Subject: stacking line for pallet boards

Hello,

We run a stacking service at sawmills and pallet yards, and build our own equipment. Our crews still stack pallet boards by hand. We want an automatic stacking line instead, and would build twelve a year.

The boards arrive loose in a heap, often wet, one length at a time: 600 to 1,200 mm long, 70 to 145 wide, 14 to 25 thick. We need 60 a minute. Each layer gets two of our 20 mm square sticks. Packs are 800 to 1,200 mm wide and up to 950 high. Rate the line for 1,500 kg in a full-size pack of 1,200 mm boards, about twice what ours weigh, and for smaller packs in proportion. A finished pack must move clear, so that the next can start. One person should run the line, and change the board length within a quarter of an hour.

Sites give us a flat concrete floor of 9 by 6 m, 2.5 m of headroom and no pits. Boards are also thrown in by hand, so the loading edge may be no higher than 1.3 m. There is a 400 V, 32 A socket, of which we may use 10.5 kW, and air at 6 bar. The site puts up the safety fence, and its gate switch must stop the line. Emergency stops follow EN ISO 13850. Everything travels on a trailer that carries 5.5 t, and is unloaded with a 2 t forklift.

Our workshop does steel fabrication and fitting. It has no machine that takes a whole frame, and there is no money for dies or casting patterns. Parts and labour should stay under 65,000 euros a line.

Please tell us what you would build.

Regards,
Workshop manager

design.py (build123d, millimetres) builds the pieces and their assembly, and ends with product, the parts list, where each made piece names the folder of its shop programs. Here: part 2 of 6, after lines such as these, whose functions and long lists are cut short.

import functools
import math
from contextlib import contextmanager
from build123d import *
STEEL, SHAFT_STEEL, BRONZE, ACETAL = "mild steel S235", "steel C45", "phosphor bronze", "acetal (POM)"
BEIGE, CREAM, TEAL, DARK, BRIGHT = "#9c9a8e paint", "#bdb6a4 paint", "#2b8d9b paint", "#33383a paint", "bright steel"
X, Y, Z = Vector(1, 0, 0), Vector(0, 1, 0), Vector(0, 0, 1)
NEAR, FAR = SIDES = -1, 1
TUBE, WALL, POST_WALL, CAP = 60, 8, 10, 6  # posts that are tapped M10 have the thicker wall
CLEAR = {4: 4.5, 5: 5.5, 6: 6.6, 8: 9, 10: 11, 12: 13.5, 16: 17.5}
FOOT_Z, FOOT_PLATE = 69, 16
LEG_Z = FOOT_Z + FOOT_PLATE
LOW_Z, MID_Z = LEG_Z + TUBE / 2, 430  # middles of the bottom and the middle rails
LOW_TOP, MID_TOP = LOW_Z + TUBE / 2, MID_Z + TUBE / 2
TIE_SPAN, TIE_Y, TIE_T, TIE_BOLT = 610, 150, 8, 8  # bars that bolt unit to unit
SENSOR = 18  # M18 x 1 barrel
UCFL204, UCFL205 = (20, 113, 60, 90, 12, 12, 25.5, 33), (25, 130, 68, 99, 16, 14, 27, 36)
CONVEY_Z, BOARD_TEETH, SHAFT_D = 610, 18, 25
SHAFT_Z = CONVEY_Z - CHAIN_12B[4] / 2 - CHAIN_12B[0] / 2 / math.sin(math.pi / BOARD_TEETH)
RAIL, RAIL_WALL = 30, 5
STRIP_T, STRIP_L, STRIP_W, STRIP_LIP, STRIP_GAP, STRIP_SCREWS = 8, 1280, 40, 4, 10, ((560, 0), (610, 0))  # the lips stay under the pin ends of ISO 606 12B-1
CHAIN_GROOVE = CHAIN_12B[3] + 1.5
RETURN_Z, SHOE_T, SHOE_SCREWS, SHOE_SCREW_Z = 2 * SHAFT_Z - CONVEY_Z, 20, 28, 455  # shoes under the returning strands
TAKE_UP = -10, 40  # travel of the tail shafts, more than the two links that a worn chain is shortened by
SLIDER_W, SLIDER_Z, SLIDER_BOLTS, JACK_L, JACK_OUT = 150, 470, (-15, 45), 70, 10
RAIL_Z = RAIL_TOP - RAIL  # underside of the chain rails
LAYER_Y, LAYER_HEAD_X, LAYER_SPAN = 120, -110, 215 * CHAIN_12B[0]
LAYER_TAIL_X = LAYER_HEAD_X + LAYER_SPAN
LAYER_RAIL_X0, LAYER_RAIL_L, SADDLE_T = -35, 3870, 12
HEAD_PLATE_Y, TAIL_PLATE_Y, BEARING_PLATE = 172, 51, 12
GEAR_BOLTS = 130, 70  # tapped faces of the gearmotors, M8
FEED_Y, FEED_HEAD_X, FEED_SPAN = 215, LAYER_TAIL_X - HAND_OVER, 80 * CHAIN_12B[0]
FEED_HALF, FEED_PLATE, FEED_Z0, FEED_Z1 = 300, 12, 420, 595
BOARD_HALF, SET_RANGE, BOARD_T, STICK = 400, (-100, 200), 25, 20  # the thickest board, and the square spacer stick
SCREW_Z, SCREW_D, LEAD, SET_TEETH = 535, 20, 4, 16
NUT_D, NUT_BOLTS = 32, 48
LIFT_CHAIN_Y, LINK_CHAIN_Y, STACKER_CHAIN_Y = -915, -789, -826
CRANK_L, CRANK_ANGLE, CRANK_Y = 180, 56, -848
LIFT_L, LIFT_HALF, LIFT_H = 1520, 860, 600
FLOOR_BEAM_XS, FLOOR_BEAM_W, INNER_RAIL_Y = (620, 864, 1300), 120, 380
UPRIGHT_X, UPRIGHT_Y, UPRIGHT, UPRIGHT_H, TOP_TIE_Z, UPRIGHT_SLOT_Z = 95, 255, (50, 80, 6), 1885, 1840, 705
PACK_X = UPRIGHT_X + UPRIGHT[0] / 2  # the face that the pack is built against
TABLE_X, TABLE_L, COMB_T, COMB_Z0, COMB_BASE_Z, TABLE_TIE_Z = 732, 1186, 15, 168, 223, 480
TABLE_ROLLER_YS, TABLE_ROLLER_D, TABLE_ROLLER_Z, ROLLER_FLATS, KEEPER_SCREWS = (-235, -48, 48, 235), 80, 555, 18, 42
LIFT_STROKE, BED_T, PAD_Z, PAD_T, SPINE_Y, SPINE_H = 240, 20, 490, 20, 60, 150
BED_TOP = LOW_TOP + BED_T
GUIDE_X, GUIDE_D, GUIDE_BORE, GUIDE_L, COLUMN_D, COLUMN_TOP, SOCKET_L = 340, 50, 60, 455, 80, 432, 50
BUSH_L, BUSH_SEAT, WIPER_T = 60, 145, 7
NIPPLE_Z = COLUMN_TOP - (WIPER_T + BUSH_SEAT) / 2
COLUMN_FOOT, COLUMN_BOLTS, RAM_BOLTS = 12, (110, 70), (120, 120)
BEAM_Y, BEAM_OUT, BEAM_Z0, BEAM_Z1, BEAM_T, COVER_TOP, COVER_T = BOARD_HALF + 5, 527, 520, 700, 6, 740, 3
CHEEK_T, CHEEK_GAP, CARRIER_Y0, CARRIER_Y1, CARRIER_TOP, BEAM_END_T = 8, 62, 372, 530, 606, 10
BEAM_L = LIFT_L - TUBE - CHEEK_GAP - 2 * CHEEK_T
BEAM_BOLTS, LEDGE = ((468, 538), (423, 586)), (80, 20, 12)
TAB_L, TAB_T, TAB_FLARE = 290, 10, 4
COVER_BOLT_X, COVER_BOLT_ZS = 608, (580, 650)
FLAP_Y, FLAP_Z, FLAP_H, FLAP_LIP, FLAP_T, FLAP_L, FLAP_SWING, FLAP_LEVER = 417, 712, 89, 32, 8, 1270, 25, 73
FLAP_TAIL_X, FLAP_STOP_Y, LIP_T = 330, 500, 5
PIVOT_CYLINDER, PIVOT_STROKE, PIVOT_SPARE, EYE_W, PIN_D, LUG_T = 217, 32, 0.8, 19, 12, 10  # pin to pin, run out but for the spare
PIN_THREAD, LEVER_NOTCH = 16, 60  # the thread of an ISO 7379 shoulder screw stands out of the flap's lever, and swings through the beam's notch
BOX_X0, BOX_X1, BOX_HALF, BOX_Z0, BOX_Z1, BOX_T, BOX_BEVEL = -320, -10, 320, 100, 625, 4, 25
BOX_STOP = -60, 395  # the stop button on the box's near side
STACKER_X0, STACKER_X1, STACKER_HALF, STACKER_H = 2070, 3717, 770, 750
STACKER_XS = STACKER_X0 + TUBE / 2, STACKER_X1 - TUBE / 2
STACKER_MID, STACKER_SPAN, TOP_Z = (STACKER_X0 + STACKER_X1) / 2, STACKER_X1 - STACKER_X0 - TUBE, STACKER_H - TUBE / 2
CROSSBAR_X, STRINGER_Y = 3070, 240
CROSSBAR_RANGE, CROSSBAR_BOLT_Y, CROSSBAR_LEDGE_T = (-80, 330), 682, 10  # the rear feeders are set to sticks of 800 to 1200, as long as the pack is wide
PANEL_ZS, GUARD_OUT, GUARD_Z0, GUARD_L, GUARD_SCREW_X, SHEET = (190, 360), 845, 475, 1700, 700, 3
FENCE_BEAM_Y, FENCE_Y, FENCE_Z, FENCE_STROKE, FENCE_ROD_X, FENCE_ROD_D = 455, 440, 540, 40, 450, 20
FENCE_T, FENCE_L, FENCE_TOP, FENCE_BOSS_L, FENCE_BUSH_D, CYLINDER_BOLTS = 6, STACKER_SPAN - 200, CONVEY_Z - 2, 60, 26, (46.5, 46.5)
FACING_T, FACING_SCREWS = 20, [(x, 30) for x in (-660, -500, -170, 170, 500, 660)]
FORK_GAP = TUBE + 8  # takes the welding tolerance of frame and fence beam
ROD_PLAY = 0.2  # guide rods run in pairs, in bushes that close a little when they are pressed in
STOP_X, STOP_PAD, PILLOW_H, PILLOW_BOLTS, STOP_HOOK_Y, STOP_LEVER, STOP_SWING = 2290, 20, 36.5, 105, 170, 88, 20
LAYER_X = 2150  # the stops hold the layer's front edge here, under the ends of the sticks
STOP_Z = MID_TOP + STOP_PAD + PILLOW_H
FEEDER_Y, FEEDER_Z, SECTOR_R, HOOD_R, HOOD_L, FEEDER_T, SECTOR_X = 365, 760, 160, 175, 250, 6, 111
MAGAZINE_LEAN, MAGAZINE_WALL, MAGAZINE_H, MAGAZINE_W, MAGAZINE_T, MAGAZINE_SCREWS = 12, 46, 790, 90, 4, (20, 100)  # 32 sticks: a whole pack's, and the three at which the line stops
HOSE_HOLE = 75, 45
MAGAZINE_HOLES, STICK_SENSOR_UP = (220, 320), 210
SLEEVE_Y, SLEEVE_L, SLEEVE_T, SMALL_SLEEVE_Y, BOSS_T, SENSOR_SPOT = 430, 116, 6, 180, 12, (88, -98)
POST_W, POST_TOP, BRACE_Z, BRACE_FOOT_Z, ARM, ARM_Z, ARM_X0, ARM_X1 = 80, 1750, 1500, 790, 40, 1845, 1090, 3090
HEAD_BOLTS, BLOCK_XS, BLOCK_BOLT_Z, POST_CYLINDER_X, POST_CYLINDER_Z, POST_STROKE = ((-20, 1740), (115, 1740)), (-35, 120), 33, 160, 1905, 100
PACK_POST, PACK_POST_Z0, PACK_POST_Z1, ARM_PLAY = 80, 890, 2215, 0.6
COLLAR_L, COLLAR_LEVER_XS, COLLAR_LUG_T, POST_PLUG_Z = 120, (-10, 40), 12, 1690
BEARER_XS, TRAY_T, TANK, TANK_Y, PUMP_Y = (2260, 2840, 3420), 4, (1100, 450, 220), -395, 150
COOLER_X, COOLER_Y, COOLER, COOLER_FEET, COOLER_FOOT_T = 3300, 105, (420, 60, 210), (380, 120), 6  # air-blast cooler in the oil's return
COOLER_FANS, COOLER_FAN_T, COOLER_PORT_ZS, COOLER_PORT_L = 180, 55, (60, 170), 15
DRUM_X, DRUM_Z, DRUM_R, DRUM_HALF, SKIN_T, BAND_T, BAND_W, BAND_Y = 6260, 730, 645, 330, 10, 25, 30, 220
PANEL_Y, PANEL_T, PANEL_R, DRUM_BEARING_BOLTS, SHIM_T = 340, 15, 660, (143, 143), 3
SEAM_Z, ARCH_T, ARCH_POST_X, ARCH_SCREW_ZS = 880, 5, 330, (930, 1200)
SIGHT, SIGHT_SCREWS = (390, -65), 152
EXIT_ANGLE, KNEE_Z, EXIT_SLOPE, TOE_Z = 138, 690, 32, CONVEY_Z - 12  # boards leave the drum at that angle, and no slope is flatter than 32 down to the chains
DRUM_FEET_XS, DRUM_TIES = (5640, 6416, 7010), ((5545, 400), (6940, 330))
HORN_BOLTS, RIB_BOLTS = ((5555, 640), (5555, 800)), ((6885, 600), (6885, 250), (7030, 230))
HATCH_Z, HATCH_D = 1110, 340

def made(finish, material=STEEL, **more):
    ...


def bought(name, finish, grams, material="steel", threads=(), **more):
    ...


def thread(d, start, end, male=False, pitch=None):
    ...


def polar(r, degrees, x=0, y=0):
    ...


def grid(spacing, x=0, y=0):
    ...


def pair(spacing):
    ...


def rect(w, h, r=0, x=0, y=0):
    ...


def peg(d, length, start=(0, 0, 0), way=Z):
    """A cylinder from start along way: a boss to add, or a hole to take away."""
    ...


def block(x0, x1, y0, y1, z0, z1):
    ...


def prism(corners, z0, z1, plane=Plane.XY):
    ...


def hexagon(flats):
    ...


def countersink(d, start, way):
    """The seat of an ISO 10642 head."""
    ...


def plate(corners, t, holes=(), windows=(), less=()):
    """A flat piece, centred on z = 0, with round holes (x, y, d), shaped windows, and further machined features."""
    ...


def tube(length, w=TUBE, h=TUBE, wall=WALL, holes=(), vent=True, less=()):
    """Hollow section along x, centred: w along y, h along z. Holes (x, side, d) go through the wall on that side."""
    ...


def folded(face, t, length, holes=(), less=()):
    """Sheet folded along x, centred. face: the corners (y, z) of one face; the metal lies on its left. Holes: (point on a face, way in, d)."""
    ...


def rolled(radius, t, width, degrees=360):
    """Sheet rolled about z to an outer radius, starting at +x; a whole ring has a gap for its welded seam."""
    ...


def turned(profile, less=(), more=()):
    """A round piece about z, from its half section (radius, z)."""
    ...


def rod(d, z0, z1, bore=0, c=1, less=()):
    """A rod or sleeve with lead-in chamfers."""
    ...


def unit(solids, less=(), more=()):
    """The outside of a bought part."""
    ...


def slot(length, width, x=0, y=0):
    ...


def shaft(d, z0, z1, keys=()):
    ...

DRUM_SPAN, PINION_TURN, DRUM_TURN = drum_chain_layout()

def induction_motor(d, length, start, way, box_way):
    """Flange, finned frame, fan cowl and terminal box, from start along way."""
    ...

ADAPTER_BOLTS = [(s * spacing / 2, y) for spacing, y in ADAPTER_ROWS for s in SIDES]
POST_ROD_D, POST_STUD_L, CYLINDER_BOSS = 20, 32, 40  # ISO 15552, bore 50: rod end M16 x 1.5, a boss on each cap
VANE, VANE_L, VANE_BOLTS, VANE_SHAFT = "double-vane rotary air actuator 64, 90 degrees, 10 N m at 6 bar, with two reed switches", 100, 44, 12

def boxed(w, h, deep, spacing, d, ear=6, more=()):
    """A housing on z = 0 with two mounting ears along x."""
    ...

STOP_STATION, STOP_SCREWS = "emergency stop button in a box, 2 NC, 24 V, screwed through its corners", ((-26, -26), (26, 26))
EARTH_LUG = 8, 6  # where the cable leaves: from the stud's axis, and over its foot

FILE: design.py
@bought("weld-on earth stud M6, with cable lug, toothed washer and nut", "copper", 15)
def make_earth_stud():
    """Capped while its frame is painted."""
    return unit([peg(2 * EARTH_LUG[0], 9), prism(hexagon(10), 9, 14), peg(6, 17)])


VALVE_BOLTS, REGULATOR_BOLTS, JUNCTION_BOLTS, PUMP_FEET, OIL_VALVE_BOLTS = 230, 90, 140, (140, 220), 130


@bought("valve bank, six 5/2 solenoid valves 24 V DC 3 W, G1/4, with dump valve", "anodised aluminium", 2400, "aluminium")
def make_valve_bank():
    places = [32 * k - 80 for k in range(6)]
    return boxed(200, 80, 30, VALVE_BOLTS, 6, more=[part for x in places for part in (block(x - 13, x + 13, -40, 15, 30, 68), block(x - 11, x + 11, 15, 52, 34, 76), peg(13, 18, (x, -18, 68)))])


@bought("air filter, regulator and pressure switch G1/2, 8 bar", "#2a2c2e plastic", 900, "aluminium")
def make_air_regulator():
    return boxed(62, 62, 66, REGULATOR_BOLTS, 6, more=[peg(46, 95, (0, 0, 36), -Y), peg(40, 70, (0, 0, 36), Y), peg(42, 84)])


@bought("junction box with eight M12 sockets, 24 V, IP67", "#8d9092 plastic", 400, "PA6")
def make_junction_box():
    return boxed(115, 50, 32, JUNCTION_BOLTS, 6, more=[peg(14, 42, (28 * k - 42, y, 0)) for k in range(4) for y in (-12, 12)])


@bought("pump unit: IEC 100L motor 3 kW 400 V, bell housing and gear pump 22 cm3, 30 l/min at 50 bar", "#6f7f88 paint", 33000, "cast iron")
def make_pump_unit():
    return unit([*induction_motor(196, 320, (-130, 0, 104), X, Z), peg(150, 90, (-130, 0, 104), -X), block(-310, -220, -45, 45, 50, 158), block(-90, 90, -124, 124, 0, 12), block(-50, 50, -50, 50, 0, 50)],
                [peg(CLEAR[10], 12, (x, y, 0)) for x, y in grid(PUMP_FEET)])


@bought("hydraulic manifold with 4/3 proportional solenoid valve 24 V DC 30 W, on-board amplifier, bypass pressure compensator, relief valve 60 bar and return filter, G3/8, return G1/2", "blackened steel", 4200)
def make_oil_valve():
    """The compensator unloads the pump while the table stands."""
    return boxed(100, 80, 50, OIL_VALVE_BOLTS, 6, more=[peg(42, 200, (0, -100, 28), Y), block(-35, 0, 68, 84, 20, 36), peg(8, 45, (0, 76, 28), -X), peg(24, 85, (35, 0, 25), -Y)])


@bought("air-blast oil cooler 60 l/min, 0.06 kW/K, G1/2, with two guarded fans, 24 V DC 48 W", "#2a2c2e paint", 6500, "aluminium")
def make_oil_cooler():
    length, deep, high = COOLER
    soles = [prism(rect(30, COOLER_FEET[1] + 30, 0, x), 0, COOLER_FOOT_T) for x, y in pair(COOLER_FEET[0])]
    fans = [peg(170, COOLER_FAN_T, (x, -deep / 2, high / 2), -Y) for x, y in pair(COOLER_FANS)]
    ports = [peg(30, COOLER_PORT_L, (-COOLER_FEET[0] / 2, deep / 2, z), Y) for z in COOLER_PORT_ZS]
    return unit([prism(rect(length, deep, 4), COOLER_FOOT_T, high), *soles, *fans, *ports], [peg(CLEAR[8], COOLER_FOOT_T, (x, y, 0)) for x, y in grid(COOLER_FEET)])


@bought("tank filler and breather M16", "black plastic", 80, "PA6", [thread(16, (0, 0, 0), (0, 0, -10), True)])
def make_filler_cap():
    return unit([peg(16, 10, way=-Z), peg(46, 38)])


TANK_BOLTS, FILLER, SUCTION, OIL_VALVE = (TANK[0] + 50, 340), (0, -150), (-150, 60), (-370, 120)
TANK_RETURN = 130, TANK[1] / 2 + 30, COOLER_PORT_ZS[1]  # the mouth of the return pipe's elbow
TANK_THREADS = [thread(16, (*FILLER, TANK[2]), (*FILLER, TANK[2] - 14)),
                *(thread(6, (OIL_VALVE[0], TANK[1] / 2, z), (OIL_VALVE[0], TANK[1] / 2 - 14, z)) for z in (OIL_VALVE[1] + s * OIL_VALVE_BOLTS / 2 for s in SIDES))]


@bought("steel oil tank 100 l with baffle, return pipe under the oil, suction strainer and tail 32, level glass, cleaning cover and drain plug", BEIGE, 58000, threads=TANK_THREADS)
def make_oil_tank():
    length, width, high = TANK
    fittings = [peg(32, 45, (SUCTION[0], width / 2, SUCTION[1]), Y), peg(170, 8, (300, -width / 2, high / 2), -Y), block(-320, -290, -width / 2 - 14, 0, 70, 200), peg(24, 12, (-450, -width / 2, 32), -Y)]
    x, y, z = TANK_RETURN
    fittings.append(block(x - 35, x, width / 2, y + 15, z - 15, z + 15))
    holes = [*(peg(CLEAR[10], 6, (x, y, 0)) for x, y in grid(TANK_BOLTS)), *(peg(t["d"], 14, t["from"], Vector(t["to"]) - Vector(t["from"])) for t in TANK_THREADS)]
    return unit([prism(rect(length, width, 10), 0, high), prism(rect(TANK_BOLTS[0] + 40, TANK_BOLTS[1] + 40, 5), 0, 6), *fittings], holes)


@bought("CEE plug 400 V 32 A, 5 pole", "#c0282e plastic", 200, "PA6")
def make_mains_plug():
    return turned([(0, 50), (9.5, 50), (9.5, 0), (17, 0), (26, 40), (32, 55), (32, 120), (28, 120), (28, 85), (0, 85)])


# ---------------------------------------------------------------- Pieces that all frames share

@made(BEIGE, threads=[thread(16, (0, 0, -FOOT_PLATE / 2), (0, 0, FOOT_PLATE / 2))])
def make_foot_plate():
    return plate(rect(TUBE, TUBE, WALL + 2), FOOT_PLATE, [(0, 0, 16)])


@made(BEIGE)
def make_tube_cap():
    return plate(rect(TUBE, TUBE, WALL + 2), CAP)


def tie_bar(span):
    """Slotted at one end, to set the units to their chains and rails."""
    return plate(rect(span + 50, 60, 5), TIE_T, [(-span / 2, 0, CLEAR[TIE_BOLT])], [slot(20, CLEAR[TIE_BOLT], span / 2)])


@made(BEIGE)
def make_tie_bar():
    return tie_bar(TIE_SPAN)


TIE_HOLES = [(s * TIE_Y, Z, TIE_BOLT) for s in SIDES]


def screw_post(top, holes=()):
    """A leg that a lead screw passes, tapped for its bearing on the +z side."""
    middle = (LEG_Z + top) / 2
    seat = [(SCREW_Z, Z, 25), (SCREW_Z, -Z, 25), *((SCREW_Z + s * UCFL204[3] / 2, Z, 10) for s in SIDES)]
    return tube(top - LEG_Z, wall=POST_WALL, holes=[(z - middle, side, d) for z, side, d in [*seat, *holes]], vent=False)


# ---------------------------------------------------------------- Lift frame

LIFT_WIDTH, LIFT_BAY = 2 * (LIFT_HALF - TUBE), LIFT_L - 2 * TUBE
DECK_TIE_XS = 400, 1120


@made(BEIGE)
def make_lift_post():
    return screw_post(LIFT_H - CAP)


@made(BEIGE)
def make_lift_side_rail():
    return tube(LIFT_BAY)


@made(BEIGE)
def make_lift_tie_rail():
    return tube(LIFT_BAY, holes=[(x - LIFT_L / 2, Z, TIE_BOLT) for x in DECK_TIE_XS])


@made(BEIGE)
def make_lift_end_rail():
    return tube(LIFT_WIDTH)


@made(BEIGE)
def make_lift_end_sill():
    return tube(LIFT_WIDTH, holes=TIE_HOLES)


@made(BEIGE)
def make_lift_strut():
    return tube(MID_Z - LOW_Z - TUBE)


VALVE_Y, JUNCTION_Y, REGULATOR_Z = -660, 600, 290


@made(BEIGE)
def make_floor_beam():
    return tube(LIFT_WIDTH, FLOOR_BEAM_W, holes=[(y + s * span / 2, Z, 6) for y, span in ((VALVE_Y, VALVE_BOLTS), (JUNCTION_Y, JUNCTION_BOLTS)) for s in SIDES])


@made(BEIGE)
def make_upright_sill():
    return tube(2 * UPRIGHT_Y + UPRIGHT[1])


@made(BEIGE)
def make_lift_bed():
    """Carries the cylinder and the two guide columns."""
    holes = [(0, 0, 100), *((x, y, 12) for x, y in grid(RAM_BOLTS))]
    for s in SIDES:
        holes += [(s * GUIDE_X, 0, GUIDE_D + 6), *((x, y, 10) for x, y in grid(COLUMN_BOLTS, s * GUIDE_X))]
    return plate(rect(2 * (TABLE_X - 80), 200, 5), BED_T, holes)


UPRIGHT_L = UPRIGHT_H - CAP - LOW_TOP
TOP_TIE_SCREWS = 22, 54


def upright(side):
    middle = LOW_TOP + UPRIGHT_L / 2
    slots = [prism(slot(110, 11, UPRIGHT_SLOT_Z - middle), UPRIGHT[0] / 2 - UPRIGHT[2], UPRIGHT[0] / 2)]
    taps = [peg(6, UPRIGHT[2] + 1, (TOP_TIE_Z + up - middle, -side * UPRIGHT[1] / 2, across), Y * side) for across, up in grid(TOP_TIE_SCREWS)]
    return tube(UPRIGHT_L, UPRIGHT[1], UPRIGHT[0], UPRIGHT[2], vent=False, less=slots + taps)


@made(BEIGE)
def make_near_upright():
    return upright(NEAR)


@made(BEIGE)
def make_far_upright():
    return upright(FAR)


@made(BEIGE)
def make_regulator_plate():
    return plate(rect(REGULATOR_BOLTS + 24, 60, 4), 8, [(s * REGULATOR_BOLTS / 2, 0, 6) for s in SIDES])


@made(BEIGE)
def make_upright_cap():
    return plate(rect(*UPRIGHT[:2], UPRIGHT[2] + 2), CAP)


@made(BEIGE)
def make_upright_spacer():
    return plate(rect(40, 44, 3), PACK_X - UPRIGHT[0] - TUBE)


@made(BEIGE)
def make_upright_finger():
    """Stands out of the upright's slot, over the box."""
    return plate([(8, 0), (-25, 0, 8), (-75, -35, 4), (-68, -47, 4), (-20, -18, 8), (8, -18)], 10)


TOP_TIE_L = 2 * UPRIGHT_Y - UPRIGHT[1]


@made(BEIGE)
def make_top_tie():
    return tube(TOP_TIE_L - 16, 35, 35, 3)


@made(BEIGE)
def make_top_tie_flange():
    return plate(rect(42, 80, 3), 8, [(x, y, CLEAR[6]) for x, y in grid(TOP_TIE_SCREWS)])


END_PLATE_Z, END_SENSOR_Y, END_SENSOR_Z = CONVEY_Z + 5, 50, CONVEY_Z + 8


@made(TEAL)
def make_layer_end_plate():
    half = [(80, -20, 4), (90, 0), (TOP_TIE_L / 2, 0), (TOP_TIE_L / 2, 100)]
    return plate(half + [(-u, v, *r) for u, v, *r in half[::-1]], 8, [(s * END_SENSOR_Y, END_SENSOR_Z - END_PLATE_Z, SENSOR) for s in SIDES])


SADDLE_XS = TUBE + SADDLE_T / 2, LIFT_L - TUBE - SADDLE_T / 2, STACKER_X0 + TUBE + SADDLE_T / 2, STACKER_X1 - TUBE - SADDLE_T / 2


@made(BEIGE)
def make_rail_saddle():
    """Reaches into both chain loops and carries their rails."""
    half = [(LAYER_Y + 25, MID_Z - 20, 3), (LAYER_Y + 25, 470, 3), (LAYER_Y - 30, 470, 8), (LAYER_Y - 30, 515, 8), (LAYER_Y + 20, 515, 3), (LAYER_Y + 20, RAIL_Z)]
    shoes = [(s * LAYER_Y + u * SHOE_SCREWS / 2, SHOE_SCREW_Z - MID_Z, 6) for s in SIDES for u in SIDES]
    corners = [(y, z - MID_Z, *r) for y, z, *r in half]
    return plate(corners + [(-y, z, *r) for y, z, *r in corners[::-1]], SADDLE_T, shoes, less=[peg(6, 16, (s * LAYER_Y, RAIL_Z - MID_Z, 0), -Y) for s in SIDES])


@made("white plastic", ACETAL)
def make_return_shoe():
    """Its groove guides the returning strand, and keeps it off the frame and the table."""
    top = RETURN_Z - SHOE_SCREW_Z
    half = [(25, -15, 3), (25, top + STRIP_LIP, 3), (CHAIN_GROOVE / 2, top + STRIP_LIP), (CHAIN_GROOVE / 2, top)]
    return plate(half + [(-u, v, *r) for u, v, *r in half[::-1]], SHOE_T, [(x, y, CLEAR[6]) for x, y in pair(SHOE_SCREWS)])


@made("zinc steel")
def make_shoe_clamp():
    """Spreads the screws' force over the plastic."""
    return plate(rect(48, 24, 3), 4, [(s * SHOE_SCREWS / 2, 0, CLEAR[6]) for s in SIDES])


BOX_SCREW_X = -35


@made(BEIGE)
def make_head_plate():
    """Takes either the head shaft's bearing or its servo; the shaft drops into the slot."""
    top, low, back = BOX_Z1 - BOX_T - SHAFT_Z, MID_Z - 22 - SHAFT_Z, -LAYER_HEAD_X
    corners = [(back, low), (back, top, 3), (20, top, 3), (20, 0), ("arc", 0, -20), (-20, 0), (-20, top, 3), (-90, top, 10), (-90, -65, 10), (0, low, 10)]
    holes = [*((x, y, CLEAR[8]) for x, y in grid(GEAR_BOLTS)), *((s * UCFL205[3] / 2, 0, 12) for s in SIDES)]
    return plate(corners, BEARING_PLATE, holes, less=[peg(6, 14, (BOX_SCREW_X - LAYER_HEAD_X, top, 0), -Y)])


@made(BEIGE)
def make_box_lug():
    return plate(rect(55, 44, 3, -27.5), 8, [(BOX_SCREW_X, 5, 6)])


@made(TEAL)
def make_box_hood():
    w, h = BOX_X1 - BOX_X0, BOX_Z1 - BOX_Z0
    holes = [((s * HEAD_PLATE_Y, BOX_SCREW_X - BOX_X0, h), -Z, CLEAR[6]) for s in SIDES]
    return folded([(w, h), (BOX_BEVEL, h), (0, h - BOX_BEVEL), (0, 0)], BOX_T, 2 * (BOX_HALF - BOX_T), holes)


def box_side(holes=()):
    w, h = BOX_X1 - BOX_X0, BOX_Z1 - BOX_Z0
    return plate([(0, 0), (w, 0), (w, h), (BOX_BEVEL, h, 2 * BOX_T), (0, h - BOX_BEVEL, 2 * BOX_T)], BOX_T, [(x - BOX_X0, z - BOX_Z0, d) for x, z, d in [(BOX_SCREW_X, LOW_Z + 5, CLEAR[6]), *holes]])


@made(TEAL)
def make_box_near_side():
    return box_side([(BOX_STOP[0] + x, BOX_STOP[1] + z, 4) for x, z in STOP_SCREWS])


@made(TEAL)
def make_box_far_side():
    return box_side()


# ---------------------------------------------------------------- Lift table

@made(TEAL)
def make_table_comb():
    """Three prongs that rise between the chain strands, with seats for the flats of the rollers' shafts."""
    top, base, low, (inner, outer) = ROLLER_FLATS / 2, COMB_BASE_Z - TABLE_ROLLER_Z, COMB_Z0 - TABLE_ROLLER_Z, TABLE_ROLLER_YS[2:]

    def seat(y):
        return (y + 13, top), (y + 13, -top), (y - 13, -top), (y - 13, top)
    half = [(outer + 35, low, 10), (outer + 35, top, 4), *seat(outer), (outer - 50, top, 4), (outer - 50, base, 12), (inner + 35, base, 12), (inner + 35, top, 4), *seat(inner)]
    return plate(half + [(-u, v, *r) for u, v, *r in half[::-1]], COMB_T, less=[peg(6, 18, (y + s * KEEPER_SCREWS / 2, top, 0), -Y) for y in TABLE_ROLLER_YS for s in SIDES])


@made("zinc steel")
def make_roller_keeper():
    """Holds a drum motor down by its flats; the lead leaves through the hollow shaft."""
    return plate(rect(KEEPER_SCREWS + 16, COMB_T, 3), 4, [(x, y, CLEAR[6]) for x, y in pair(KEEPER_SCREWS)])


@made(TEAL)
def make_table_spine():
    return plate(rect(TABLE_L, SPINE_H), 12)


@made(TEAL)
def make_table_tie():
    return tube(TABLE_L, 50, 50, 4)


@made(TEAL)
def make_table_pad():
    return plate(rect(100, 2 * SPINE_Y), PAD_T, [(0, 0, CLEAR[16])])


@made(TEAL)
def make_guide_socket():
    """Takes the table's tilt into the rod, so that the bolt has only to hold it in."""
    return rod(COLUMN_D, -SOCKET_L / 2, SOCKET_L / 2, GUIDE_D - ROD_PLAY / 2)


COLUMN_L = COLUMN_TOP - BED_TOP - COLUMN_FOOT


@made(BEIGE)
def make_guide_column():
    """Bored square to its foot after welding. The nipple fills the room between its two bushes with grease."""
    r, b, seat = COLUMN_D / 2, GUIDE_BORE / 2, COLUMN_L - BUSH_SEAT
    return turned([(r, 0), (r, COLUMN_L - 1), (r - 1, COLUMN_L), (b + 1, COLUMN_L), (b, COLUMN_L - 1), (b, seat), (b - 2, seat), (b - 2, 0)],
                  [peg(6, r, (0, 0, COLUMN_L + NIPPLE_Z - COLUMN_TOP), -Y)])


@made(BEIGE)
def make_guide_column_foot():
    return plate(rect(140, 100, 8), COLUMN_FOOT, [(0, 0, GUIDE_D + 6), *((x, y, CLEAR[10]) for x, y in grid(COLUMN_BOLTS))])


@made("bronze", BRONZE)
def make_guide_bush():
    return rod(GUIDE_BORE + 0.06, -BUSH_L, 0, GUIDE_D)


@made("chrome", SHAFT_STEEL)
def make_guide_rod():
    return rod(GUIDE_D - ROD_PLAY, -GUIDE_L, 0, less=[peg(16, 34, way=-Z)])


# ---------------------------------------------------------------- Side beams; their corners are given from the line's middle and the floor

def carrier_cheek(low, bolts=()):
    corners = [(CARRIER_Y0, low, 3), (CARRIER_Y1, low, 3), (CARRIER_Y1, MID_TOP + 10), (CARRIER_Y0 + 68, CARRIER_TOP - CAP), (CARRIER_Y0, CARRIER_TOP - CAP)]
    return plate([(y - BEAM_Y, z - SCREW_Z, *r) for y, z, *r in corners], CHEEK_T, [(y - BEAM_Y, z - SCREW_Z, 8) for y, z in bolts])


@made(BEIGE)
def make_carrier_outer_cheek():
    """Hangs over the end rail and guides the beam."""
    return carrier_cheek(MID_Z - TUBE / 2)


@made(BEIGE)
def make_carrier_inner_cheek():
    return carrier_cheek(MID_TOP + 2, BEAM_BOLTS)


@made(BEIGE)
def make_carrier_ledge():
    """The beam stands on it, so that its screws do not carry the pack."""
    return plate(rect(*LEDGE[:2]), LEDGE[2])


@made(BEIGE)
def make_carrier_shoe():
    return plate(rect(CHEEK_GAP, CARRIER_Y1 - CARRIER_Y0), 10)


NUT_SCREW_HOLES = [(0, s * NUT_BOLTS / 2, 6) for s in SIDES]


@made(BEIGE)
def make_carrier_nut_plate():
    low, top = MID_TOP + 10 - SCREW_Z, CARRIER_TOP - CAP - SCREW_Z
    return plate(rect(CHEEK_GAP, top - low, 0, 0, (top + low) / 2), 15, [(0, 0, NUT_D + 0.4), *NUT_SCREW_HOLES])


@made(BEIGE)
def make_carrier_cap():
    return plate(rect(CHEEK_GAP + 2 * CHEEK_T, 68, 3), CAP)


@made(TEAL)
def make_side_beam():
    w, h, y = BEAM_OUT - BEAM_Y, BEAM_Z1 - BEAM_Z0, FLAP_Y + FLAP_LEVER - BEAM_Y
    holes = [((x, 0, z - BEAM_Z0), Y, 13) for x, z in ((202, 594), (202, 627), (530, 594), (530, 627), (-20, 650), (30, 650))]
    notches = [block(-LEVER_NOTCH / 2, LEVER_NOTCH / 2, 28, w, h - BEAM_T, h), block(-26, 26, y - 28, w, 0, BEAM_T)]  # the flap's lever and cylinder pass here
    notches += [block(s * FLAP_TAIL_X - 8, s * FLAP_TAIL_X + 8, 28, w, h - BEAM_T, h) for s in SIDES]  # and its tails here
    return folded([(w, h), (0, h), (0, 0), (w, 0)], BEAM_T, BEAM_L - 2 * BEAM_END_T, holes, notches)


@made(TEAL)
def make_beam_end_plate():
    w, h = BEAM_OUT - BEAM_Y, COVER_TOP - COVER_T - BEAM_Z0
    return plate([(0, 0), (w, 0), (w, h, 5), (45, h), (45, BEAM_Z1 - BEAM_Z0), (0, BEAM_Z1 - BEAM_Z0)], BEAM_END_T, [(y - BEAM_Y, z - BEAM_Z0, CLEAR[8]) for y, z in BEAM_BOLTS])


@made(TEAL)
def make_beam_cover_bar():
    middle = (BEAM_Z0 + BEAM_Z1) / 2
    return plate(rect(40, BEAM_Z1 - BEAM_Z0 - 2 * BEAM_T), 10, [(0, z - middle, 10) for z in COVER_BOLT_ZS])


@made(TEAL)
def make_beam_cover():
    h = COVER_TOP - BEAM_Z0
    holes = [((s * COVER_BOLT_X, COVER_T, z - BEAM_Z0), -Y, CLEAR[10]) for s in SIDES for z in COVER_BOLT_ZS]
    return folded([(COVER_T, 0), (COVER_T, h), (-77, h)], COVER_T, BEAM_L, holes)


@made(TEAL)
def make_beam_tab():
    """Points at the stacker and leads the layer's ends in between the beams."""
    return plate([(0, -25), (TAB_L, -25, 4), (TAB_L, 25, 4), (0, 25)], TAB_T)


@made(TEAL)
def make_flap():
    return plate(rect(FLAP_L, FLAP_H - 13, 3, 0, (FLAP_H + 13) / 2), FLAP_T)


@made(TEAL)
def make_flap_lip():
    return plate([(-FLAP_L / 2, 0), (-FLAP_L / 2, -FLAP_LIP, 6), (FLAP_L / 2, -FLAP_LIP, 6), (FLAP_L / 2, 0)], LIP_T)


@made(TEAL)
def make_flap_tail():
    """Its toe bears up against the flap stop: the pack's weight holds the flap shut, with or without air."""
    toe = BEAM_Z1 - FLAP_Z
    return plate([(FLAP_T / 2, 50), (FLAP_T / 2, 14), (21, -2), (33, -28, 6), (60, -36, 10), (95, -28, 4), (95, toe, 2), (58, toe, 5), (28, 22)], LUG_T)


@made(TEAL)
def make_flap_stop():
    """Welded on last, with the flap held upright."""
    return plate(rect(100, 40, 4), 10)


@made(TEAL)
def make_flap_lever():
    """Its straight edge is welded to the flap's back."""
    return plate([(FLAP_T / 2, 44), (FLAP_T / 2, 14), (20, -2), (FLAP_LEVER - 13, -13), (FLAP_LEVER, -13), ("arc", FLAP_LEVER + 13, 0), (FLAP_LEVER, 13), (25, 16, 10)], LUG_T, [(FLAP_LEVER, 0, 10)])


@made(TEAL)
def make_flap_cylinder_lug():
    up = BEAM_Z0 - FLAP_Z + PIVOT_CYLINDER
    return plate([(-70, up), (-70, -16, 10), (0, -16), ("arc", 16, 0), (0, 16), (-32, 16, 4), (-32, up)], LUG_T, [(0, 0, 10)])


# ---------------------------------------------------------------- Board chains

LAYER_RAIL_MID = LAYER_RAIL_X0 + LAYER_RAIL_L / 2
STRIP_XS = [(STRIP_L + STRIP_GAP) * k for k in (-1, 0, 1)]


def chain_rail(length, strips, saddles=()):
    holes = [(x + u, Z, 5) for x in strips for u, v in STRIP_SCREWS] + [(x, side, d) for x in saddles for side, d in ((Z, 11), (-Z, CLEAR[6]))]
    return tube(length, RAIL, RAIL, RAIL_WALL, holes, False)


@made(BEIGE)
def make_layer_rail():
    return chain_rail(LAYER_RAIL_L, STRIP_XS, [x - LAYER_RAIL_MID for x in SADDLE_XS])


@made(BEIGE)
def make_feed_rail():
    return chain_rail(FEED_SPAN - 150, [0])


@made("white plastic", ACETAL)
def make_wear_strip():
    """Sawn from H section: the upper lips guide the chain, the lower ones straddle the rail. It is screwed at the end where the chain runs on, and free to grow."""
    floor, lip = STRIP_T / 2, STRIP_T / 2 + STRIP_LIP
    half = [(RAIL / 2 + 0.25, -floor), (RAIL / 2 + 0.25, -lip), (STRIP_W / 2, -lip), (STRIP_W / 2, lip), (CHAIN_GROOVE / 2, lip), (CHAIN_GROOVE / 2, floor)]
    holes = [hole for x, y in STRIP_SCREWS for hole in (peg(CLEAR[5], STRIP_T, (x, y, -floor)), countersink(5, (x, y, floor), -Z))]
    return unit([prism(half + [(-u, v) for u, v in half[::-1]], -STRIP_L / 2, STRIP_L / 2, Plane.YZ)], holes)


@made(TEAL)
def make_take_up_slider():
    """Carries a tail bearing; the jack screw pushes it along its two bolts."""
    low, top, (first, last) = SLIDER_Z - 30 - SHAFT_Z, 43, SLIDER_BOLTS
    return plate(rect(SLIDER_W, top - low, 6, 0, (top + low) / 2), BEARING_PLATE, [(0, 0, 44), *((x, y, 12) for x, y in pair(UCFL205[3]))],
                 [slot(last - first + TAKE_UP[1] - TAKE_UP[0] + CLEAR[12], CLEAR[12], (first + last - sum(TAKE_UP)) / 2, SLIDER_Z - SHAFT_Z)])


@made(TEAL)
def make_jack_lug():
    return plate([(-JACK_OUT, -15), (16, -15, 4), (16, 15, 4), (-JACK_OUT, 15)], BEARING_PLATE, [(0, 0, 10)])


SLIDER_TAPS, SLIDER_SEAT = [(x, SLIDER_Z - SHAFT_Z, 12) for x in SLIDER_BOLTS], SLIDER_Z + 25 - SHAFT_Z


HEAD_FACE, TAIL_FACE = HEAD_PLATE_Y + BEARING_PLATE / 2, TAIL_PLATE_Y + BEARING_PLATE / 2
KEY_IN = 11  # from a sprocket's teeth to the middle of its key


@made(BRIGHT, SHAFT_STEEL)
def make_layer_head_shaft():
    return shaft(SHAFT_D, -HEAD_FACE - 38, HEAD_FACE + 115, [KEY_IN - LAYER_Y, LAYER_Y - KEY_IN, HEAD_FACE + 40])


@made(BRIGHT, SHAFT_STEEL)
def make_layer_tail_shaft():
    return shaft(SHAFT_D, -LAYER_Y - 32, LAYER_Y + 32, [s * (LAYER_Y + KEY_IN) for s in SIDES])


@made(BRIGHT, SHAFT_STEEL)
def make_feed_head_shaft():
    return shaft(SHAFT_D, -FEED_HALF - 38, FEED_HALF + 95, [KEY_IN - FEED_Y, FEED_Y - KEY_IN, FEED_HALF + 40])


@made(BRIGHT, SHAFT_STEEL)
def make_feed_tail_shaft():
    return shaft(SHAFT_D, -FEED_HALF - BEARING_PLATE - 38, FEED_HALF + BEARING_PLATE + 38, [s * (FEED_Y - KEY_IN) for s in SIDES])


# ---------------------------------------------------------------- Stacker frame and covers

STACKER_WIDTH, STACKER_BAY = 2 * (STACKER_HALF - TUBE), STACKER_SPAN - TUBE


@made(BEIGE)
def make_stacker_leg():
    return screw_post(STACKER_H - CAP, [(z, -Z, 6) for z in PANEL_ZS])


@made(BEIGE)
def make_stacker_side_rail():
    return tube(STACKER_BAY)


@made(BEIGE)
def make_stacker_top_rail():
    return tube(STACKER_BAY, holes=[(x, Z, 6) for x in (-GUARD_SCREW_X, 0, GUARD_SCREW_X)])


@made(BEIGE)
def make_stacker_cross_rail():
    return tube(STACKER_WIDTH)


@made(BEIGE)
def make_feeder_crossbar():
    """Carries the rear feeders, and slides on two ledges."""
    return tube(STACKER_WIDTH - 6, holes=[(s * CROSSBAR_BOLT_Y, -Z, 10) for s in SIDES], vent=False)


@made(BEIGE)
def make_crossbar_ledge():
    """Its slot ends the crossbar's travel."""
    travel = CROSSBAR_RANGE[1] - CROSSBAR_RANGE[0]
    return plate(rect(travel + 90, 104, 6, 0, 26), CROSSBAR_LEDGE_T, windows=[slot(travel + CLEAR[10], CLEAR[10])])


@made(BEIGE)
def make_stop_button_plate():
    return plate(rect(76, 76, 5), 8, [(x, y, 4) for x, y in STOP_SCREWS])


@made(BEIGE)
def make_stacker_sill():
    return tube(STACKER_WIDTH, holes=TIE_HOLES)


TRAY_BOLT_YS = -640, 305


@made(BEIGE)
def make_tray_bearer():
    return tube(STACKER_WIDTH, holes=[(y, Z, 8) for y in TRAY_BOLT_YS] + [(JUNCTION_Y + s * JUNCTION_BOLTS / 2, Z, 6) for s in SIDES])


@made(BEIGE)
def make_stop_cylinder_bar():
    return tube(2 * STRINGER_Y - TUBE)


@made(BEIGE)
def make_tail_plate():
    """Hooks over the cross rail and reaches under the feed's head shaft."""
    back, rail = STACKER_X1 - LAYER_TAIL_X, MID_TOP - SHAFT_Z
    corners = [(back, MID_Z - 22 - SHAFT_Z), (70, SLIDER_SEAT - 55, 10), (70, SLIDER_SEAT, 10), (back - 45, SLIDER_SEAT, 10), (back - 45, rail), (back, rail)]
    return plate(corners, BEARING_PLATE, SLIDER_TAPS)


@made(TEAL)
def make_stacker_panel():
    z0, z1 = LOW_TOP - 5, MID_Z - TUBE / 2 + 12
    return plate(rect(STACKER_SPAN + 24, z1 - z0, 5, 0, (z0 + z1) / 2 - LOW_TOP), SHEET, [(s * STACKER_SPAN / 2, z - LOW_TOP, CLEAR[6]) for s in SIDES for z in PANEL_ZS])


GUARD_W, GUARD_H = GUARD_OUT - STACKER_HALF, STACKER_H - GUARD_Z0
GUARD_FACE = [(GUARD_W - 22, -GUARD_H), (GUARD_W, 22 - GUARD_H), (GUARD_W, -45), (20, SHEET), (-45, SHEET)]


def chain_guard(holes=()):
    return folded(GUARD_FACE, SHEET, GUARD_L, [*(((x, -TUBE / 2, SHEET), -Z, CLEAR[6]) for x in (-GUARD_SCREW_X, 0, GUARD_SCREW_X)), *holes])


@made(TEAL)
def make_near_chain_guard():
    return chain_guard([((STACKER_SPAN / 2, GUARD_W, SCREW_Z - STACKER_H), -Y, SCREW_D + 6)])


@made(TEAL)
def make_far_chain_guard():
    return chain_guard()


@made(TEAL)
def make_guard_end():
    return plate([(0, -GUARD_H), *GUARD_FACE[:4], (0, SHEET)], SHEET)


@made(TEAL)
def make_guard_chain_end():
    """Notched for the chain that runs on to the lift."""
    low, high, deep = SCREW_Z - 48 - STACKER_H, SCREW_Z + 48 - STACKER_H, -LINK_CHAIN_Y - STACKER_HALF + 14
    return plate([(0, -GUARD_H), *GUARD_FACE[:4], (0, SHEET), (0, high), (deep, high, 3), (deep, low, 3), (0, low)], SHEET)


@made(TEAL)
def make_chain_mouth():
    """Hoods the chain where it runs into the guard."""
    return folded([(0, -58), (48, -58), (48, 58), (0, 58)], SHEET, 45)


@made(DARK)
def make_crank_hub():
    return rod(40, 0, 30, SCREW_D, less=[peg(8, 20, (0, 0, 12), Y)])


@made(DARK)
def make_crank_arm():
    return plate([(0, -17), (CRANK_L, -13), ("arc", CRANK_L + 13, 0), (CRANK_L, 13), (0, 17), ("arc", -17, 0)], 10, [(CRANK_L, 0, 10)])

# ---------------------------------------------------------------- Centring fences

FENCE_BEAM_Z0, FENCE_BEAM_Z1, FENCE_BEAM_L, FENCE_CARRIER_T = 480, 595, STACKER_SPAN - 100, 20


@made(TEAL)
def make_fence_beam():
    low, top = FENCE_BEAM_Z0 - FENCE_Z, FENCE_BEAM_Z1 - FENCE_Z
    holes = [((0, 0, 0), Y, 22), *(((x, 0, z), Y, CLEAR[8]) for x, z in grid(CYLINDER_BOLTS)), *(((s * FENCE_ROD_X, 0, 0), Y, FENCE_ROD_D + 3) for s in SIDES)]
    return folded([(55, top), (0, top), (0, low), (55, low)], BEAM_T, FENCE_BEAM_L, holes)


@made(TEAL)
def make_fence_carrier():
    """Forks over the cross rail and holds the lead nut, whose screw holes are drilled after welding."""
    gap, seat, low = FORK_GAP / 2, MID_TOP + 10 - SCREW_Z, MID_Z - SCREW_Z
    return plate([(-gap - 14, low, 3), (-gap, low), (-gap, seat), (gap, seat), (gap, low), (gap + 14, low, 3), (gap + 14, -40, 5), (90, -40, 5), (90, 50, 5), (-gap - 14, 50, 10)], FENCE_CARRIER_T, [(0, 0, NUT_D + 4), *NUT_SCREW_HOLES])


@made(TEAL)
def make_fence_shoe():
    return plate(rect(FORK_GAP, 90), 10)


@made(TEAL)
def make_fence_boss():
    return rod(44, 0, FENCE_BOSS_L, FENCE_BUSH_D)


@made("bronze", BRONZE)
def make_fence_bush():
    return rod(FENCE_BUSH_D + 0.05, 0, FENCE_BOSS_L, FENCE_ROD_D, 0.6)


@made(BRIGHT, SHAFT_STEEL)
def make_fence_rod():
    return rod(FENCE_ROD_D - ROD_PLAY, -125, 0, less=[peg(10, 25, way=-Z)])


@made(TEAL)
def make_fence():
    top = FENCE_TOP - FENCE_Z
    holes = [*(((x, 0, 0), Y, CLEAR[10]) for x in (-FENCE_ROD_X, 0, FENCE_ROD_X)), *(((x, y, top), -Z, 6) for x, y in FACING_SCREWS)]
    return folded([(50, top), (0, top), (0, -25)], FENCE_T, FENCE_L, holes)


@made("white plastic", ACETAL)
def make_fence_facing():
    """All that the boards' ends rub on. Its slanted edge steers in a board that arrives up to 100 off the middle; the wide outer holes let it grow with the heat."""
    front, rear = LAYER_X - 10 - STACKER_MID, FENCE_L / 2
    corners = [(front, 0, 3), (rear, 0), (rear + 250, 65, 3), (rear + 250, 90, 6), (rear + 135, 66), (rear, 50), (front, 50, 3)]
    return plate(corners, FACING_T, [(x, y, CLEAR[6] if abs(x) < 200 else 8.5) for x, y in FACING_SCREWS])


# ---------------------------------------------------------------- Layer stops

STOP_PIN = polar(STOP_LEVER, -90 - STOP_SWING / 2)
STOP_BAR_X = STOP_X + STOP_PIN[0] + PIVOT_CYLINDER + 70


@made(BEIGE)
def make_pillow_pad():
    return plate(rect(140, 44, 3), STOP_PAD, [(s * PILLOW_BOLTS / 2, 0, 10) for s in SIDES])


@made(BRIGHT)
def make_stop_shaft():
    return shaft(SHAFT_D, -STRINGER_Y - 24, STRINGER_Y + 24)


@made(TEAL)
def make_stop_hook():
    top, face = CONVEY_Z + 32 - STOP_Z, LAYER_X - STOP_X
    return plate([polar(26, -120), ("arc", 26, 0), polar(26, 70), (face, top - 50, 6), (face, top, 3), (face - 16, top, 6), (face - 16, top - 70, 10)], LUG_T, [(0, 0, SHAFT_D + 0.3)])


@made(TEAL)
def make_stop_lever():
    return plate([(0, 26), ("arc", -26, 0), (0, -26), (STOP_LEVER, -14), ("arc", STOP_LEVER + 14, 0), (STOP_LEVER, 14)], LUG_T, [(0, 0, SHAFT_D + 0.3), (STOP_LEVER, 0, 10)])


@made(BEIGE)
def make_stop_cylinder_lug():
    return plate([(0, 16), ("arc", -16, 0), (0, -16), (40, -20), (40, 20)], LUG_T, [(0, 0, 10)])


# ---------------------------------------------------------------- Stick feeders; x runs outward from the sector's axis, y up

def leaning(inward, up):
    """A point of the magazine, which leans outward."""
    p = Vector(-inward, up).rotate(Axis.Z, -MAGAZINE_LEAN)
    return p.X, p.Y


def bar_sleeve(length):
    """Slides along a crossbar; its screw presses the bar against the other leg."""
    near, far = -TUBE / 2 - 1 - SLEEVE_T, TUBE / 2 + SLEEVE_T
    return folded([(far, -55), (far, SLEEVE_T), (near, SLEEVE_T), (near, -55)], SLEEVE_T, length, [((0, near, -TUBE / 2), Y, CLEAR[10])])


@made(BEIGE)
def make_sleeve_boss():
    return plate(rect(28, 28, 3), BOSS_T, [(0, 0, 10)])


@made(BEIGE)
def make_feeder_sleeve():
    return bar_sleeve(SLEEVE_L)


@made(BEIGE)
def make_sensor_sleeve():
    return bar_sleeve(70)


@made(BEIGE)
def make_sensor_arm():
    """Swept toward the middle, out of the way of the falling stick."""
    return plate([(0, 0), (0, -35), (70, -120, 6), (110, -120, 6), (110, -85, 6)], 10, [(*SENSOR_SPOT, SENSOR)])


@made(TEAL)
def make_feeder_face_plate():
    corners = [(-85, -58, 5), (HOOD_R, -58, 5), (HOOD_R, 0), ("arc", *polar(HOOD_R, 50)), polar(HOOD_R, 103)]
    return plate(corners, FEEDER_T, [(*leaning(60, up), CLEAR[6]) for up in MAGAZINE_SCREWS])


@made(TEAL)
def make_feeder_back_plate():
    corners = [leaning(MAGAZINE_WALL - MAGAZINE_T - 2, -48), (HOOD_R, -40, 5), (HOOD_R, 0), ("arc", *polar(HOOD_R, 45)), polar(HOOD_R, 91)]
    return plate(corners, FEEDER_T, [*((s * VANE_BOLTS / 2, 0, CLEAR[6]) for s in SIDES), (*HOSE_HOLE, 24)])


@made(TEAL)
def make_feeder_hood():
    return rolled(HOOD_R, SHEET, HOOD_L, 90)


MAGAZINE_MID, MAGAZINE_THROAT, STICK_ROOM = MAGAZINE_H / 2 - 5, 160, STICK + 4


def magazine(hand):
    """Stands along x; its end flange lies on y = 0, its back wall on z = 0."""
    holes = [((up - MAGAZINE_MID, 0, 60 - MAGAZINE_WALL), Y, CLEAR[6]) for up in MAGAZINE_SCREWS] + [((up - MAGAZINE_MID, 0, MAGAZINE_W / 2), Y, 13) for up in MAGAZINE_HOLES]
    sector_slot = block(-MAGAZINE_H / 2, MAGAZINE_THROAT - MAGAZINE_MID, SECTOR_X - 8, SECTOR_X + 8, -MAGAZINE_T, 0)
    piece = folded([(0, MAGAZINE_W), (0, -MAGAZINE_T), (HOOD_L - 10, -MAGAZINE_T)], MAGAZINE_T, MAGAZINE_H, holes, [sector_slot])
    return piece if hand > 0 else unit([mirror(piece, Plane.XZ).solid()])


@made(TEAL)
def make_right_magazine():
    return magazine(1)


@made(TEAL)
def make_left_magazine():
    return magazine(-1)


@made(TEAL)
def make_magazine_lip():
    """Keeps back all sticks but the lowest."""
    return plate(rect(MAGAZINE_H - 165, 25), MAGAZINE_T)


@made(TEAL)
def make_stick_sensor_tab():
    """Its photocell stops the line when only three sticks are left."""
    return plate(rect(36, 36, 3), 8, [(0, 0, SENSOR)])


@made(DARK)
def make_stick_sector():
    """Its notch takes the lowest stick, which topples over the low front edge at 70 degrees; the rim behind carries the rest."""
    def rim(inward):
        return leaning(inward, math.sqrt(SECTOR_R ** 2 - inward ** 2))
    back, front, floor, edge = MAGAZINE_WALL - 2, MAGAZINE_WALL + STICK_ROOM, MAGAZINE_THROAT - STICK - 5, 3.5
    return plate([polar(20, 200), ("arc", *polar(20, 235)), polar(20, 270), polar(SECTOR_R, -3), ("arc", *polar(SECTOR_R, 45)),
                  rim(back), leaning(back, floor), leaning(front, floor), leaning(front, floor + edge), rim(front + 10), rim(front + 22)], 8)


@made(DARK)
def make_sector_hub():
    return rod(32, 0, 30, VANE_SHAFT, less=[peg(6, 16, (0, 0, 12), -Y)])


# ---------------------------------------------------------------- Post, overhead arm and pack post

POST_X = STACKER_XS[0]
BRACE_RUN = STACKER_SPAN - TUBE / 2 - 10
BRACE_ANGLE = math.degrees(math.atan2(BRACE_Z - BRACE_FOOT_Z, BRACE_RUN))


@made(BEIGE)
def make_post():
    return tube(POST_TOP - STACKER_H, POST_W, TUBE, holes=[(POST_PLUG_Z - (POST_TOP + STACKER_H) / 2, Z, 20)], vent=False)


@made(BEIGE)
def make_post_gusset():
    return plate([(0, 0), (26, 0), (26, 8), (4, 130), (0, 130)], 20)


def mitre(x, angle, way):
    """What the saw takes off beyond x."""
    return Pos(x, 0, 0) * Rot(0, angle, 0) * block(0, way * 300, -100, 100, -300, 300)


@made(BEIGE)
def make_brace():
    length = math.hypot(BRACE_RUN, BRACE_Z - BRACE_FOOT_Z)
    return tube(length + 100, ARM, ARM, 3, less=[mitre(s * length / 2, -BRACE_ANGLE, s) for s in SIDES])


@made(BEIGE)
def make_brace_lug():
    return plate(rect(60, 80, 4), 10)


@made(BEIGE)
def make_head_bracket():
    corners = [(-45, -100, 4), (45, -100), (70, -85), (140, -85, 4), (140, 10, 4), (-45, 10, 4)]
    return plate(corners, 10, [(x, z - POST_TOP, 8) for x, z in HEAD_BOLTS])


HEAD_Y, HEAD_TOP = POST_W / 2 + 10, ARM_Z + 45


@made(TEAL)
def make_head_cheek():
    low, top = POST_TOP - 28 - ARM_Z, HEAD_TOP - ARM_Z
    holes = [*((x, z - ARM_Z, CLEAR[8]) for x, z in HEAD_BOLTS), *((x, s * BLOCK_BOLT_Z, CLEAR[8]) for x in BLOCK_XS for s in SIDES)]
    return plate([(-60, low, 4), (180, low, 4), (180, -60, 4), (POST_CYLINDER_X, -60), (POST_CYLINDER_X, top), (-60, top, 4)], 8, holes, [rect(115, 42, 5, 42, -38)])


@made(TEAL)
def make_head_back():
    return plate(rect(2 * HEAD_Y, 74, 0), 10, [(0, 0, CYLINDER_BOSS + 1), *((x, z, CLEAR[8]) for x, z in grid(CYLINDER_BOLTS))])


@made(CREAM)
def make_head_hood():
    w = HEAD_Y + 8
    return folded([(w, 0), (w, 55), (-w, 55), (-w, 0)], 4, 150)


@made("white plastic", ACETAL)
def make_arm_guide_block():
    return plate(rect(2 * HEAD_Y, 88, 2), 20, windows=[rect(ARM + ARM_PLAY, ARM + ARM_PLAY, 4)], less=[peg(CLEAR[8], 2 * HEAD_Y, (-HEAD_Y, s * BLOCK_BOLT_Z, 0), X) for s in SIDES])


@made(TEAL)
def make_arm():
    return tube(ARM_X1 - ARM_X0, ARM, ARM, 4, vent=False)


@made(TEAL)
def make_pack_post():
    """Its foot is cut on the slant, to lead each layer in."""
    length = PACK_POST_Z1 - PACK_POST_Z0
    arm = ARM_Z - PACK_POST_Z0 - length / 2
    window = prism(rect(ARM + ARM_PLAY, ARM + ARM_PLAY, 5, arm), -PACK_POST / 2, PACK_POST / 2)
    foot = mitre(-length / 2 + PACK_POST / 2 * math.tan(math.radians(50)), 50, -1)
    return tube(length, PACK_POST, PACK_POST, 4, [(arm, -Y, CLEAR[10])], False, [window, foot])


@made(TEAL)
def make_pack_post_boss():
    return plate(30, BOSS_T, [(0, 0, 10)])


@made(TEAL)
def make_pack_post_cap():
    return plate(rect(PACK_POST, PACK_POST, 6), SHEET)


@made(TEAL)
def make_arm_collar():
    return tube(COLLAR_L, ARM + 10, ARM + 10, 4, [(x, Y, CLEAR[10]) for x in COLLAR_LEVER_XS], False)


@made(TEAL)
def make_collar_boss():
    return plate(rect(80, 30, 4, sum(COLLAR_LEVER_XS) / 2), BOSS_T, [(x, 0, 10) for x in COLLAR_LEVER_XS])


@made(TEAL)
def make_collar_lug():
    low = ARM_Z + (ARM + 10) / 2 - POST_CYLINDER_Z
    return plate([(-19, low), (19, low), (21, 0), (21, 30, 6), (-21, 30, 6), (-21, 0)], COLLAR_LUG_T, [(0, 0, CLEAR[16])])


# ---------------------------------------------------------------- Hydraulic unit

TRAY_X, TRAY_Y, TRAY_W, TRAY_L, TRAY_H = BEARER_XS[1], sum(TRAY_BOLT_YS) / 2, 1320, 1000, 35
PUMP_X, PUMP_PAD, TANK_PAD = TRAY_X + 105, 15, 12


@made(BEIGE)
def make_drip_tray():
    holes = [((y - TRAY_Y, TRAY_X - x, 0), Z, CLEAR[8]) for x in BEARER_XS[::2] for y in TRAY_BOLT_YS]
    return folded([(-TRAY_W / 2, TRAY_H), (-TRAY_W / 2, 0), (TRAY_W / 2, 0), (TRAY_W / 2, TRAY_H)], TRAY_T, TRAY_L, holes)


@made(BEIGE)
def make_tray_end():
    return plate([(-TRAY_W / 2, TRAY_H), (-TRAY_W / 2, 0, 2 * TRAY_T), (TRAY_W / 2, 0, 2 * TRAY_T), (TRAY_W / 2, TRAY_H)], TRAY_T)


@made(BEIGE)
def make_tank_pad():
    return plate(rect(TANK_BOLTS[1] + 40, 80, 5), TANK_PAD, [(x, y, 10) for x, y in pair(TANK_BOLTS[1])])


@made(BEIGE)
def make_pump_pad():
    return plate(rect(PUMP_FEET[0] + 40, PUMP_FEET[1] + 36, 5), PUMP_PAD, [(x, y, 10) for x, y in grid(PUMP_FEET)])


@made(BEIGE)
def make_cooler_pad():
    return plate(rect(COOLER_FEET[1] + 40, 40, 5), TANK_PAD, [(x, y, 8) for x, y in pair(COOLER_FEET[1])])


# ---------------------------------------------------------------- Feed conveyor

FEED_WIDTH = 2 * (FEED_HALF - FEED_PLATE)
FEED_LEG_XS, FEED_LEG_TOP, FEED_BAR_XS = (STACKER_XS[1] + TIE_SPAN, DRUM_FEET_XS[0] - TIE_SPAN), 500, (-450, 75, 600)


@made(TEAL)
def make_feed_side_plate():
    """The head shaft drops into its slot, where it takes a bearing or the gearmotor; the tail end is cut down for the take-up slider."""
    head, tail, top, low = -FEED_SPAN / 2, FEED_SPAN / 2, FEED_Z1 - SHAFT_Z, FEED_Z0 - SHAFT_Z
    corners = [(head - 100, low, 10), (tail + 80, low, 10), (tail + 80, SLIDER_SEAT, 10), (tail - 72, SLIDER_SEAT, 10), (tail - 72, top, 10),
               (head + 20, top, 3), (head + 20, 0), ("arc", head, -20), (head - 20, 0), (head - 20, top, 3), (head - 100, top, 10)]
    holes = [*((head + s * UCFL205[3] / 2, 0, 12) for s in SIDES), *((x, y, CLEAR[8]) for x, y in grid(GEAR_BOLTS, head)), *((tail + x, y, d) for x, y, d in SLIDER_TAPS)]
    return plate(corners, FEED_PLATE, holes)


@made(BEIGE)
def make_feed_leg():
    return tube(FEED_LEG_TOP - LEG_Z, vent=False)


@made(BEIGE)
def make_feed_sill():
    return tube(FEED_WIDTH - 2 * TUBE, holes=TIE_HOLES)


@made(BEIGE)
def make_feed_crossbar():
    return tube(FEED_WIDTH, 50, 50, 4)


# ---------------------------------------------------------------- Drum and its stand

def from_drum(corners):
    """Corners given along the line and from the floor, taken from the drum's axis."""
    return [("arc", c[1] - DRUM_X, c[2] - DRUM_Z) if c[0] == "arc" else (c[0] - DRUM_X, c[1] - DRUM_Z, *c[2:]) for c in corners]


def arch(start):
    """Inside the bands where boards rise; on the way down its edge leads long boards off the drum."""
    return [polar(PANEL_R, start, DRUM_X, DRUM_Z), ("arc", DRUM_X, DRUM_Z + PANEL_R), polar(PANEL_R, EXIT_ANGLE, DRUM_X, DRUM_Z)]


PANEL_FRONT, PANEL_REAR_ANGLE, SEAM_ANGLE = 5500, -19, math.degrees(math.asin((SEAM_Z - DRUM_Z) / PANEL_R))


def drum_panel(side, top, holes=(), windows=()):
    front, middle, rear = DRUM_FEET_XS
    floor = [(PANEL_FRONT, LEG_Z, 5), (front + 70, LEG_Z), (front + 140, 200), (middle - 140, 200), (middle - 70, LEG_Z), (middle + 70, LEG_Z), (middle + 140, 200), (rear - 140, 200), (rear - 70, LEG_Z), (7170, LEG_Z, 5)]
    tapped = from_drum([(x, z, 12) for x, z in [*HORN_BOLTS, *RIB_BOLTS]])
    bearing = grid(DRUM_BEARING_BOLTS)
    return plate(from_drum([*floor, *top]), PANEL_T, [*tapped, *((x, y, CLEAR[16]) for x, y in bearing), *holes], windows,
                 [countersink(16, (x, y, -side * PANEL_T / 2), Z * side) for x, y in bearing])


@made(CREAM)
def make_near_drum_panel():
    top = [polar(PANEL_R, PANEL_REAR_ANGLE, DRUM_X, DRUM_Z), ("arc", DRUM_X + PANEL_R, DRUM_Z), polar(PANEL_R, SEAM_ANGLE, DRUM_X, DRUM_Z), (PANEL_FRONT, SEAM_Z, 20)]
    holes = [*((x - DRUM_SPAN, y, 12) for x, y in ADAPTER_BOLTS), (-DRUM_SPAN, 0, 230), *((SIGHT[0] + x, SIGHT[1], 6) for x, y in pair(SIGHT_SCREWS))]
    return drum_panel(NEAR, top, holes, [rect(120, 30, 5, *SIGHT)])


ARCH_SCREWS = [(s * ARCH_POST_X, z - DRUM_Z) for s in SIDES for z in ARCH_SCREW_ZS]


@made(CREAM)
def make_arch_cover():
    """Comes off to fit, oil and tension the drum's chain, and to reach the near bearing."""
    return plate(from_drum([*arch(SEAM_ANGLE), (PANEL_FRONT + 10, SEAM_Z, 2)]), ARCH_T, [(x, y, CLEAR[6]) for x, y in ARCH_SCREWS], less=[countersink(6, (x, y, ARCH_T / 2), -Z) for x, y in ARCH_SCREWS])


@made(CREAM)
def make_arch_post():
    """Stands on the panel's edge, behind the cover."""
    high = ARCH_SCREW_ZS[1] + 30 - SEAM_Z
    return plate([(-25, 0), (25, 0), (25, high, 6), (-25, high, 6)], PANEL_T - ARCH_T, [(0, z - SEAM_Z, 6) for z in ARCH_SCREW_ZS])


@made(DARK)
def make_sight_cover():
    return plate(rect(170, 50, 5), SHEET, [(x, y, CLEAR[6]) for x, y in pair(SIGHT_SCREWS)])


HATCH_SCREWS = [polar(HATCH_D / 2 + 20, 45 + 90 * k) for k in range(4)]
PANEL_JUNCTION = 250, -330
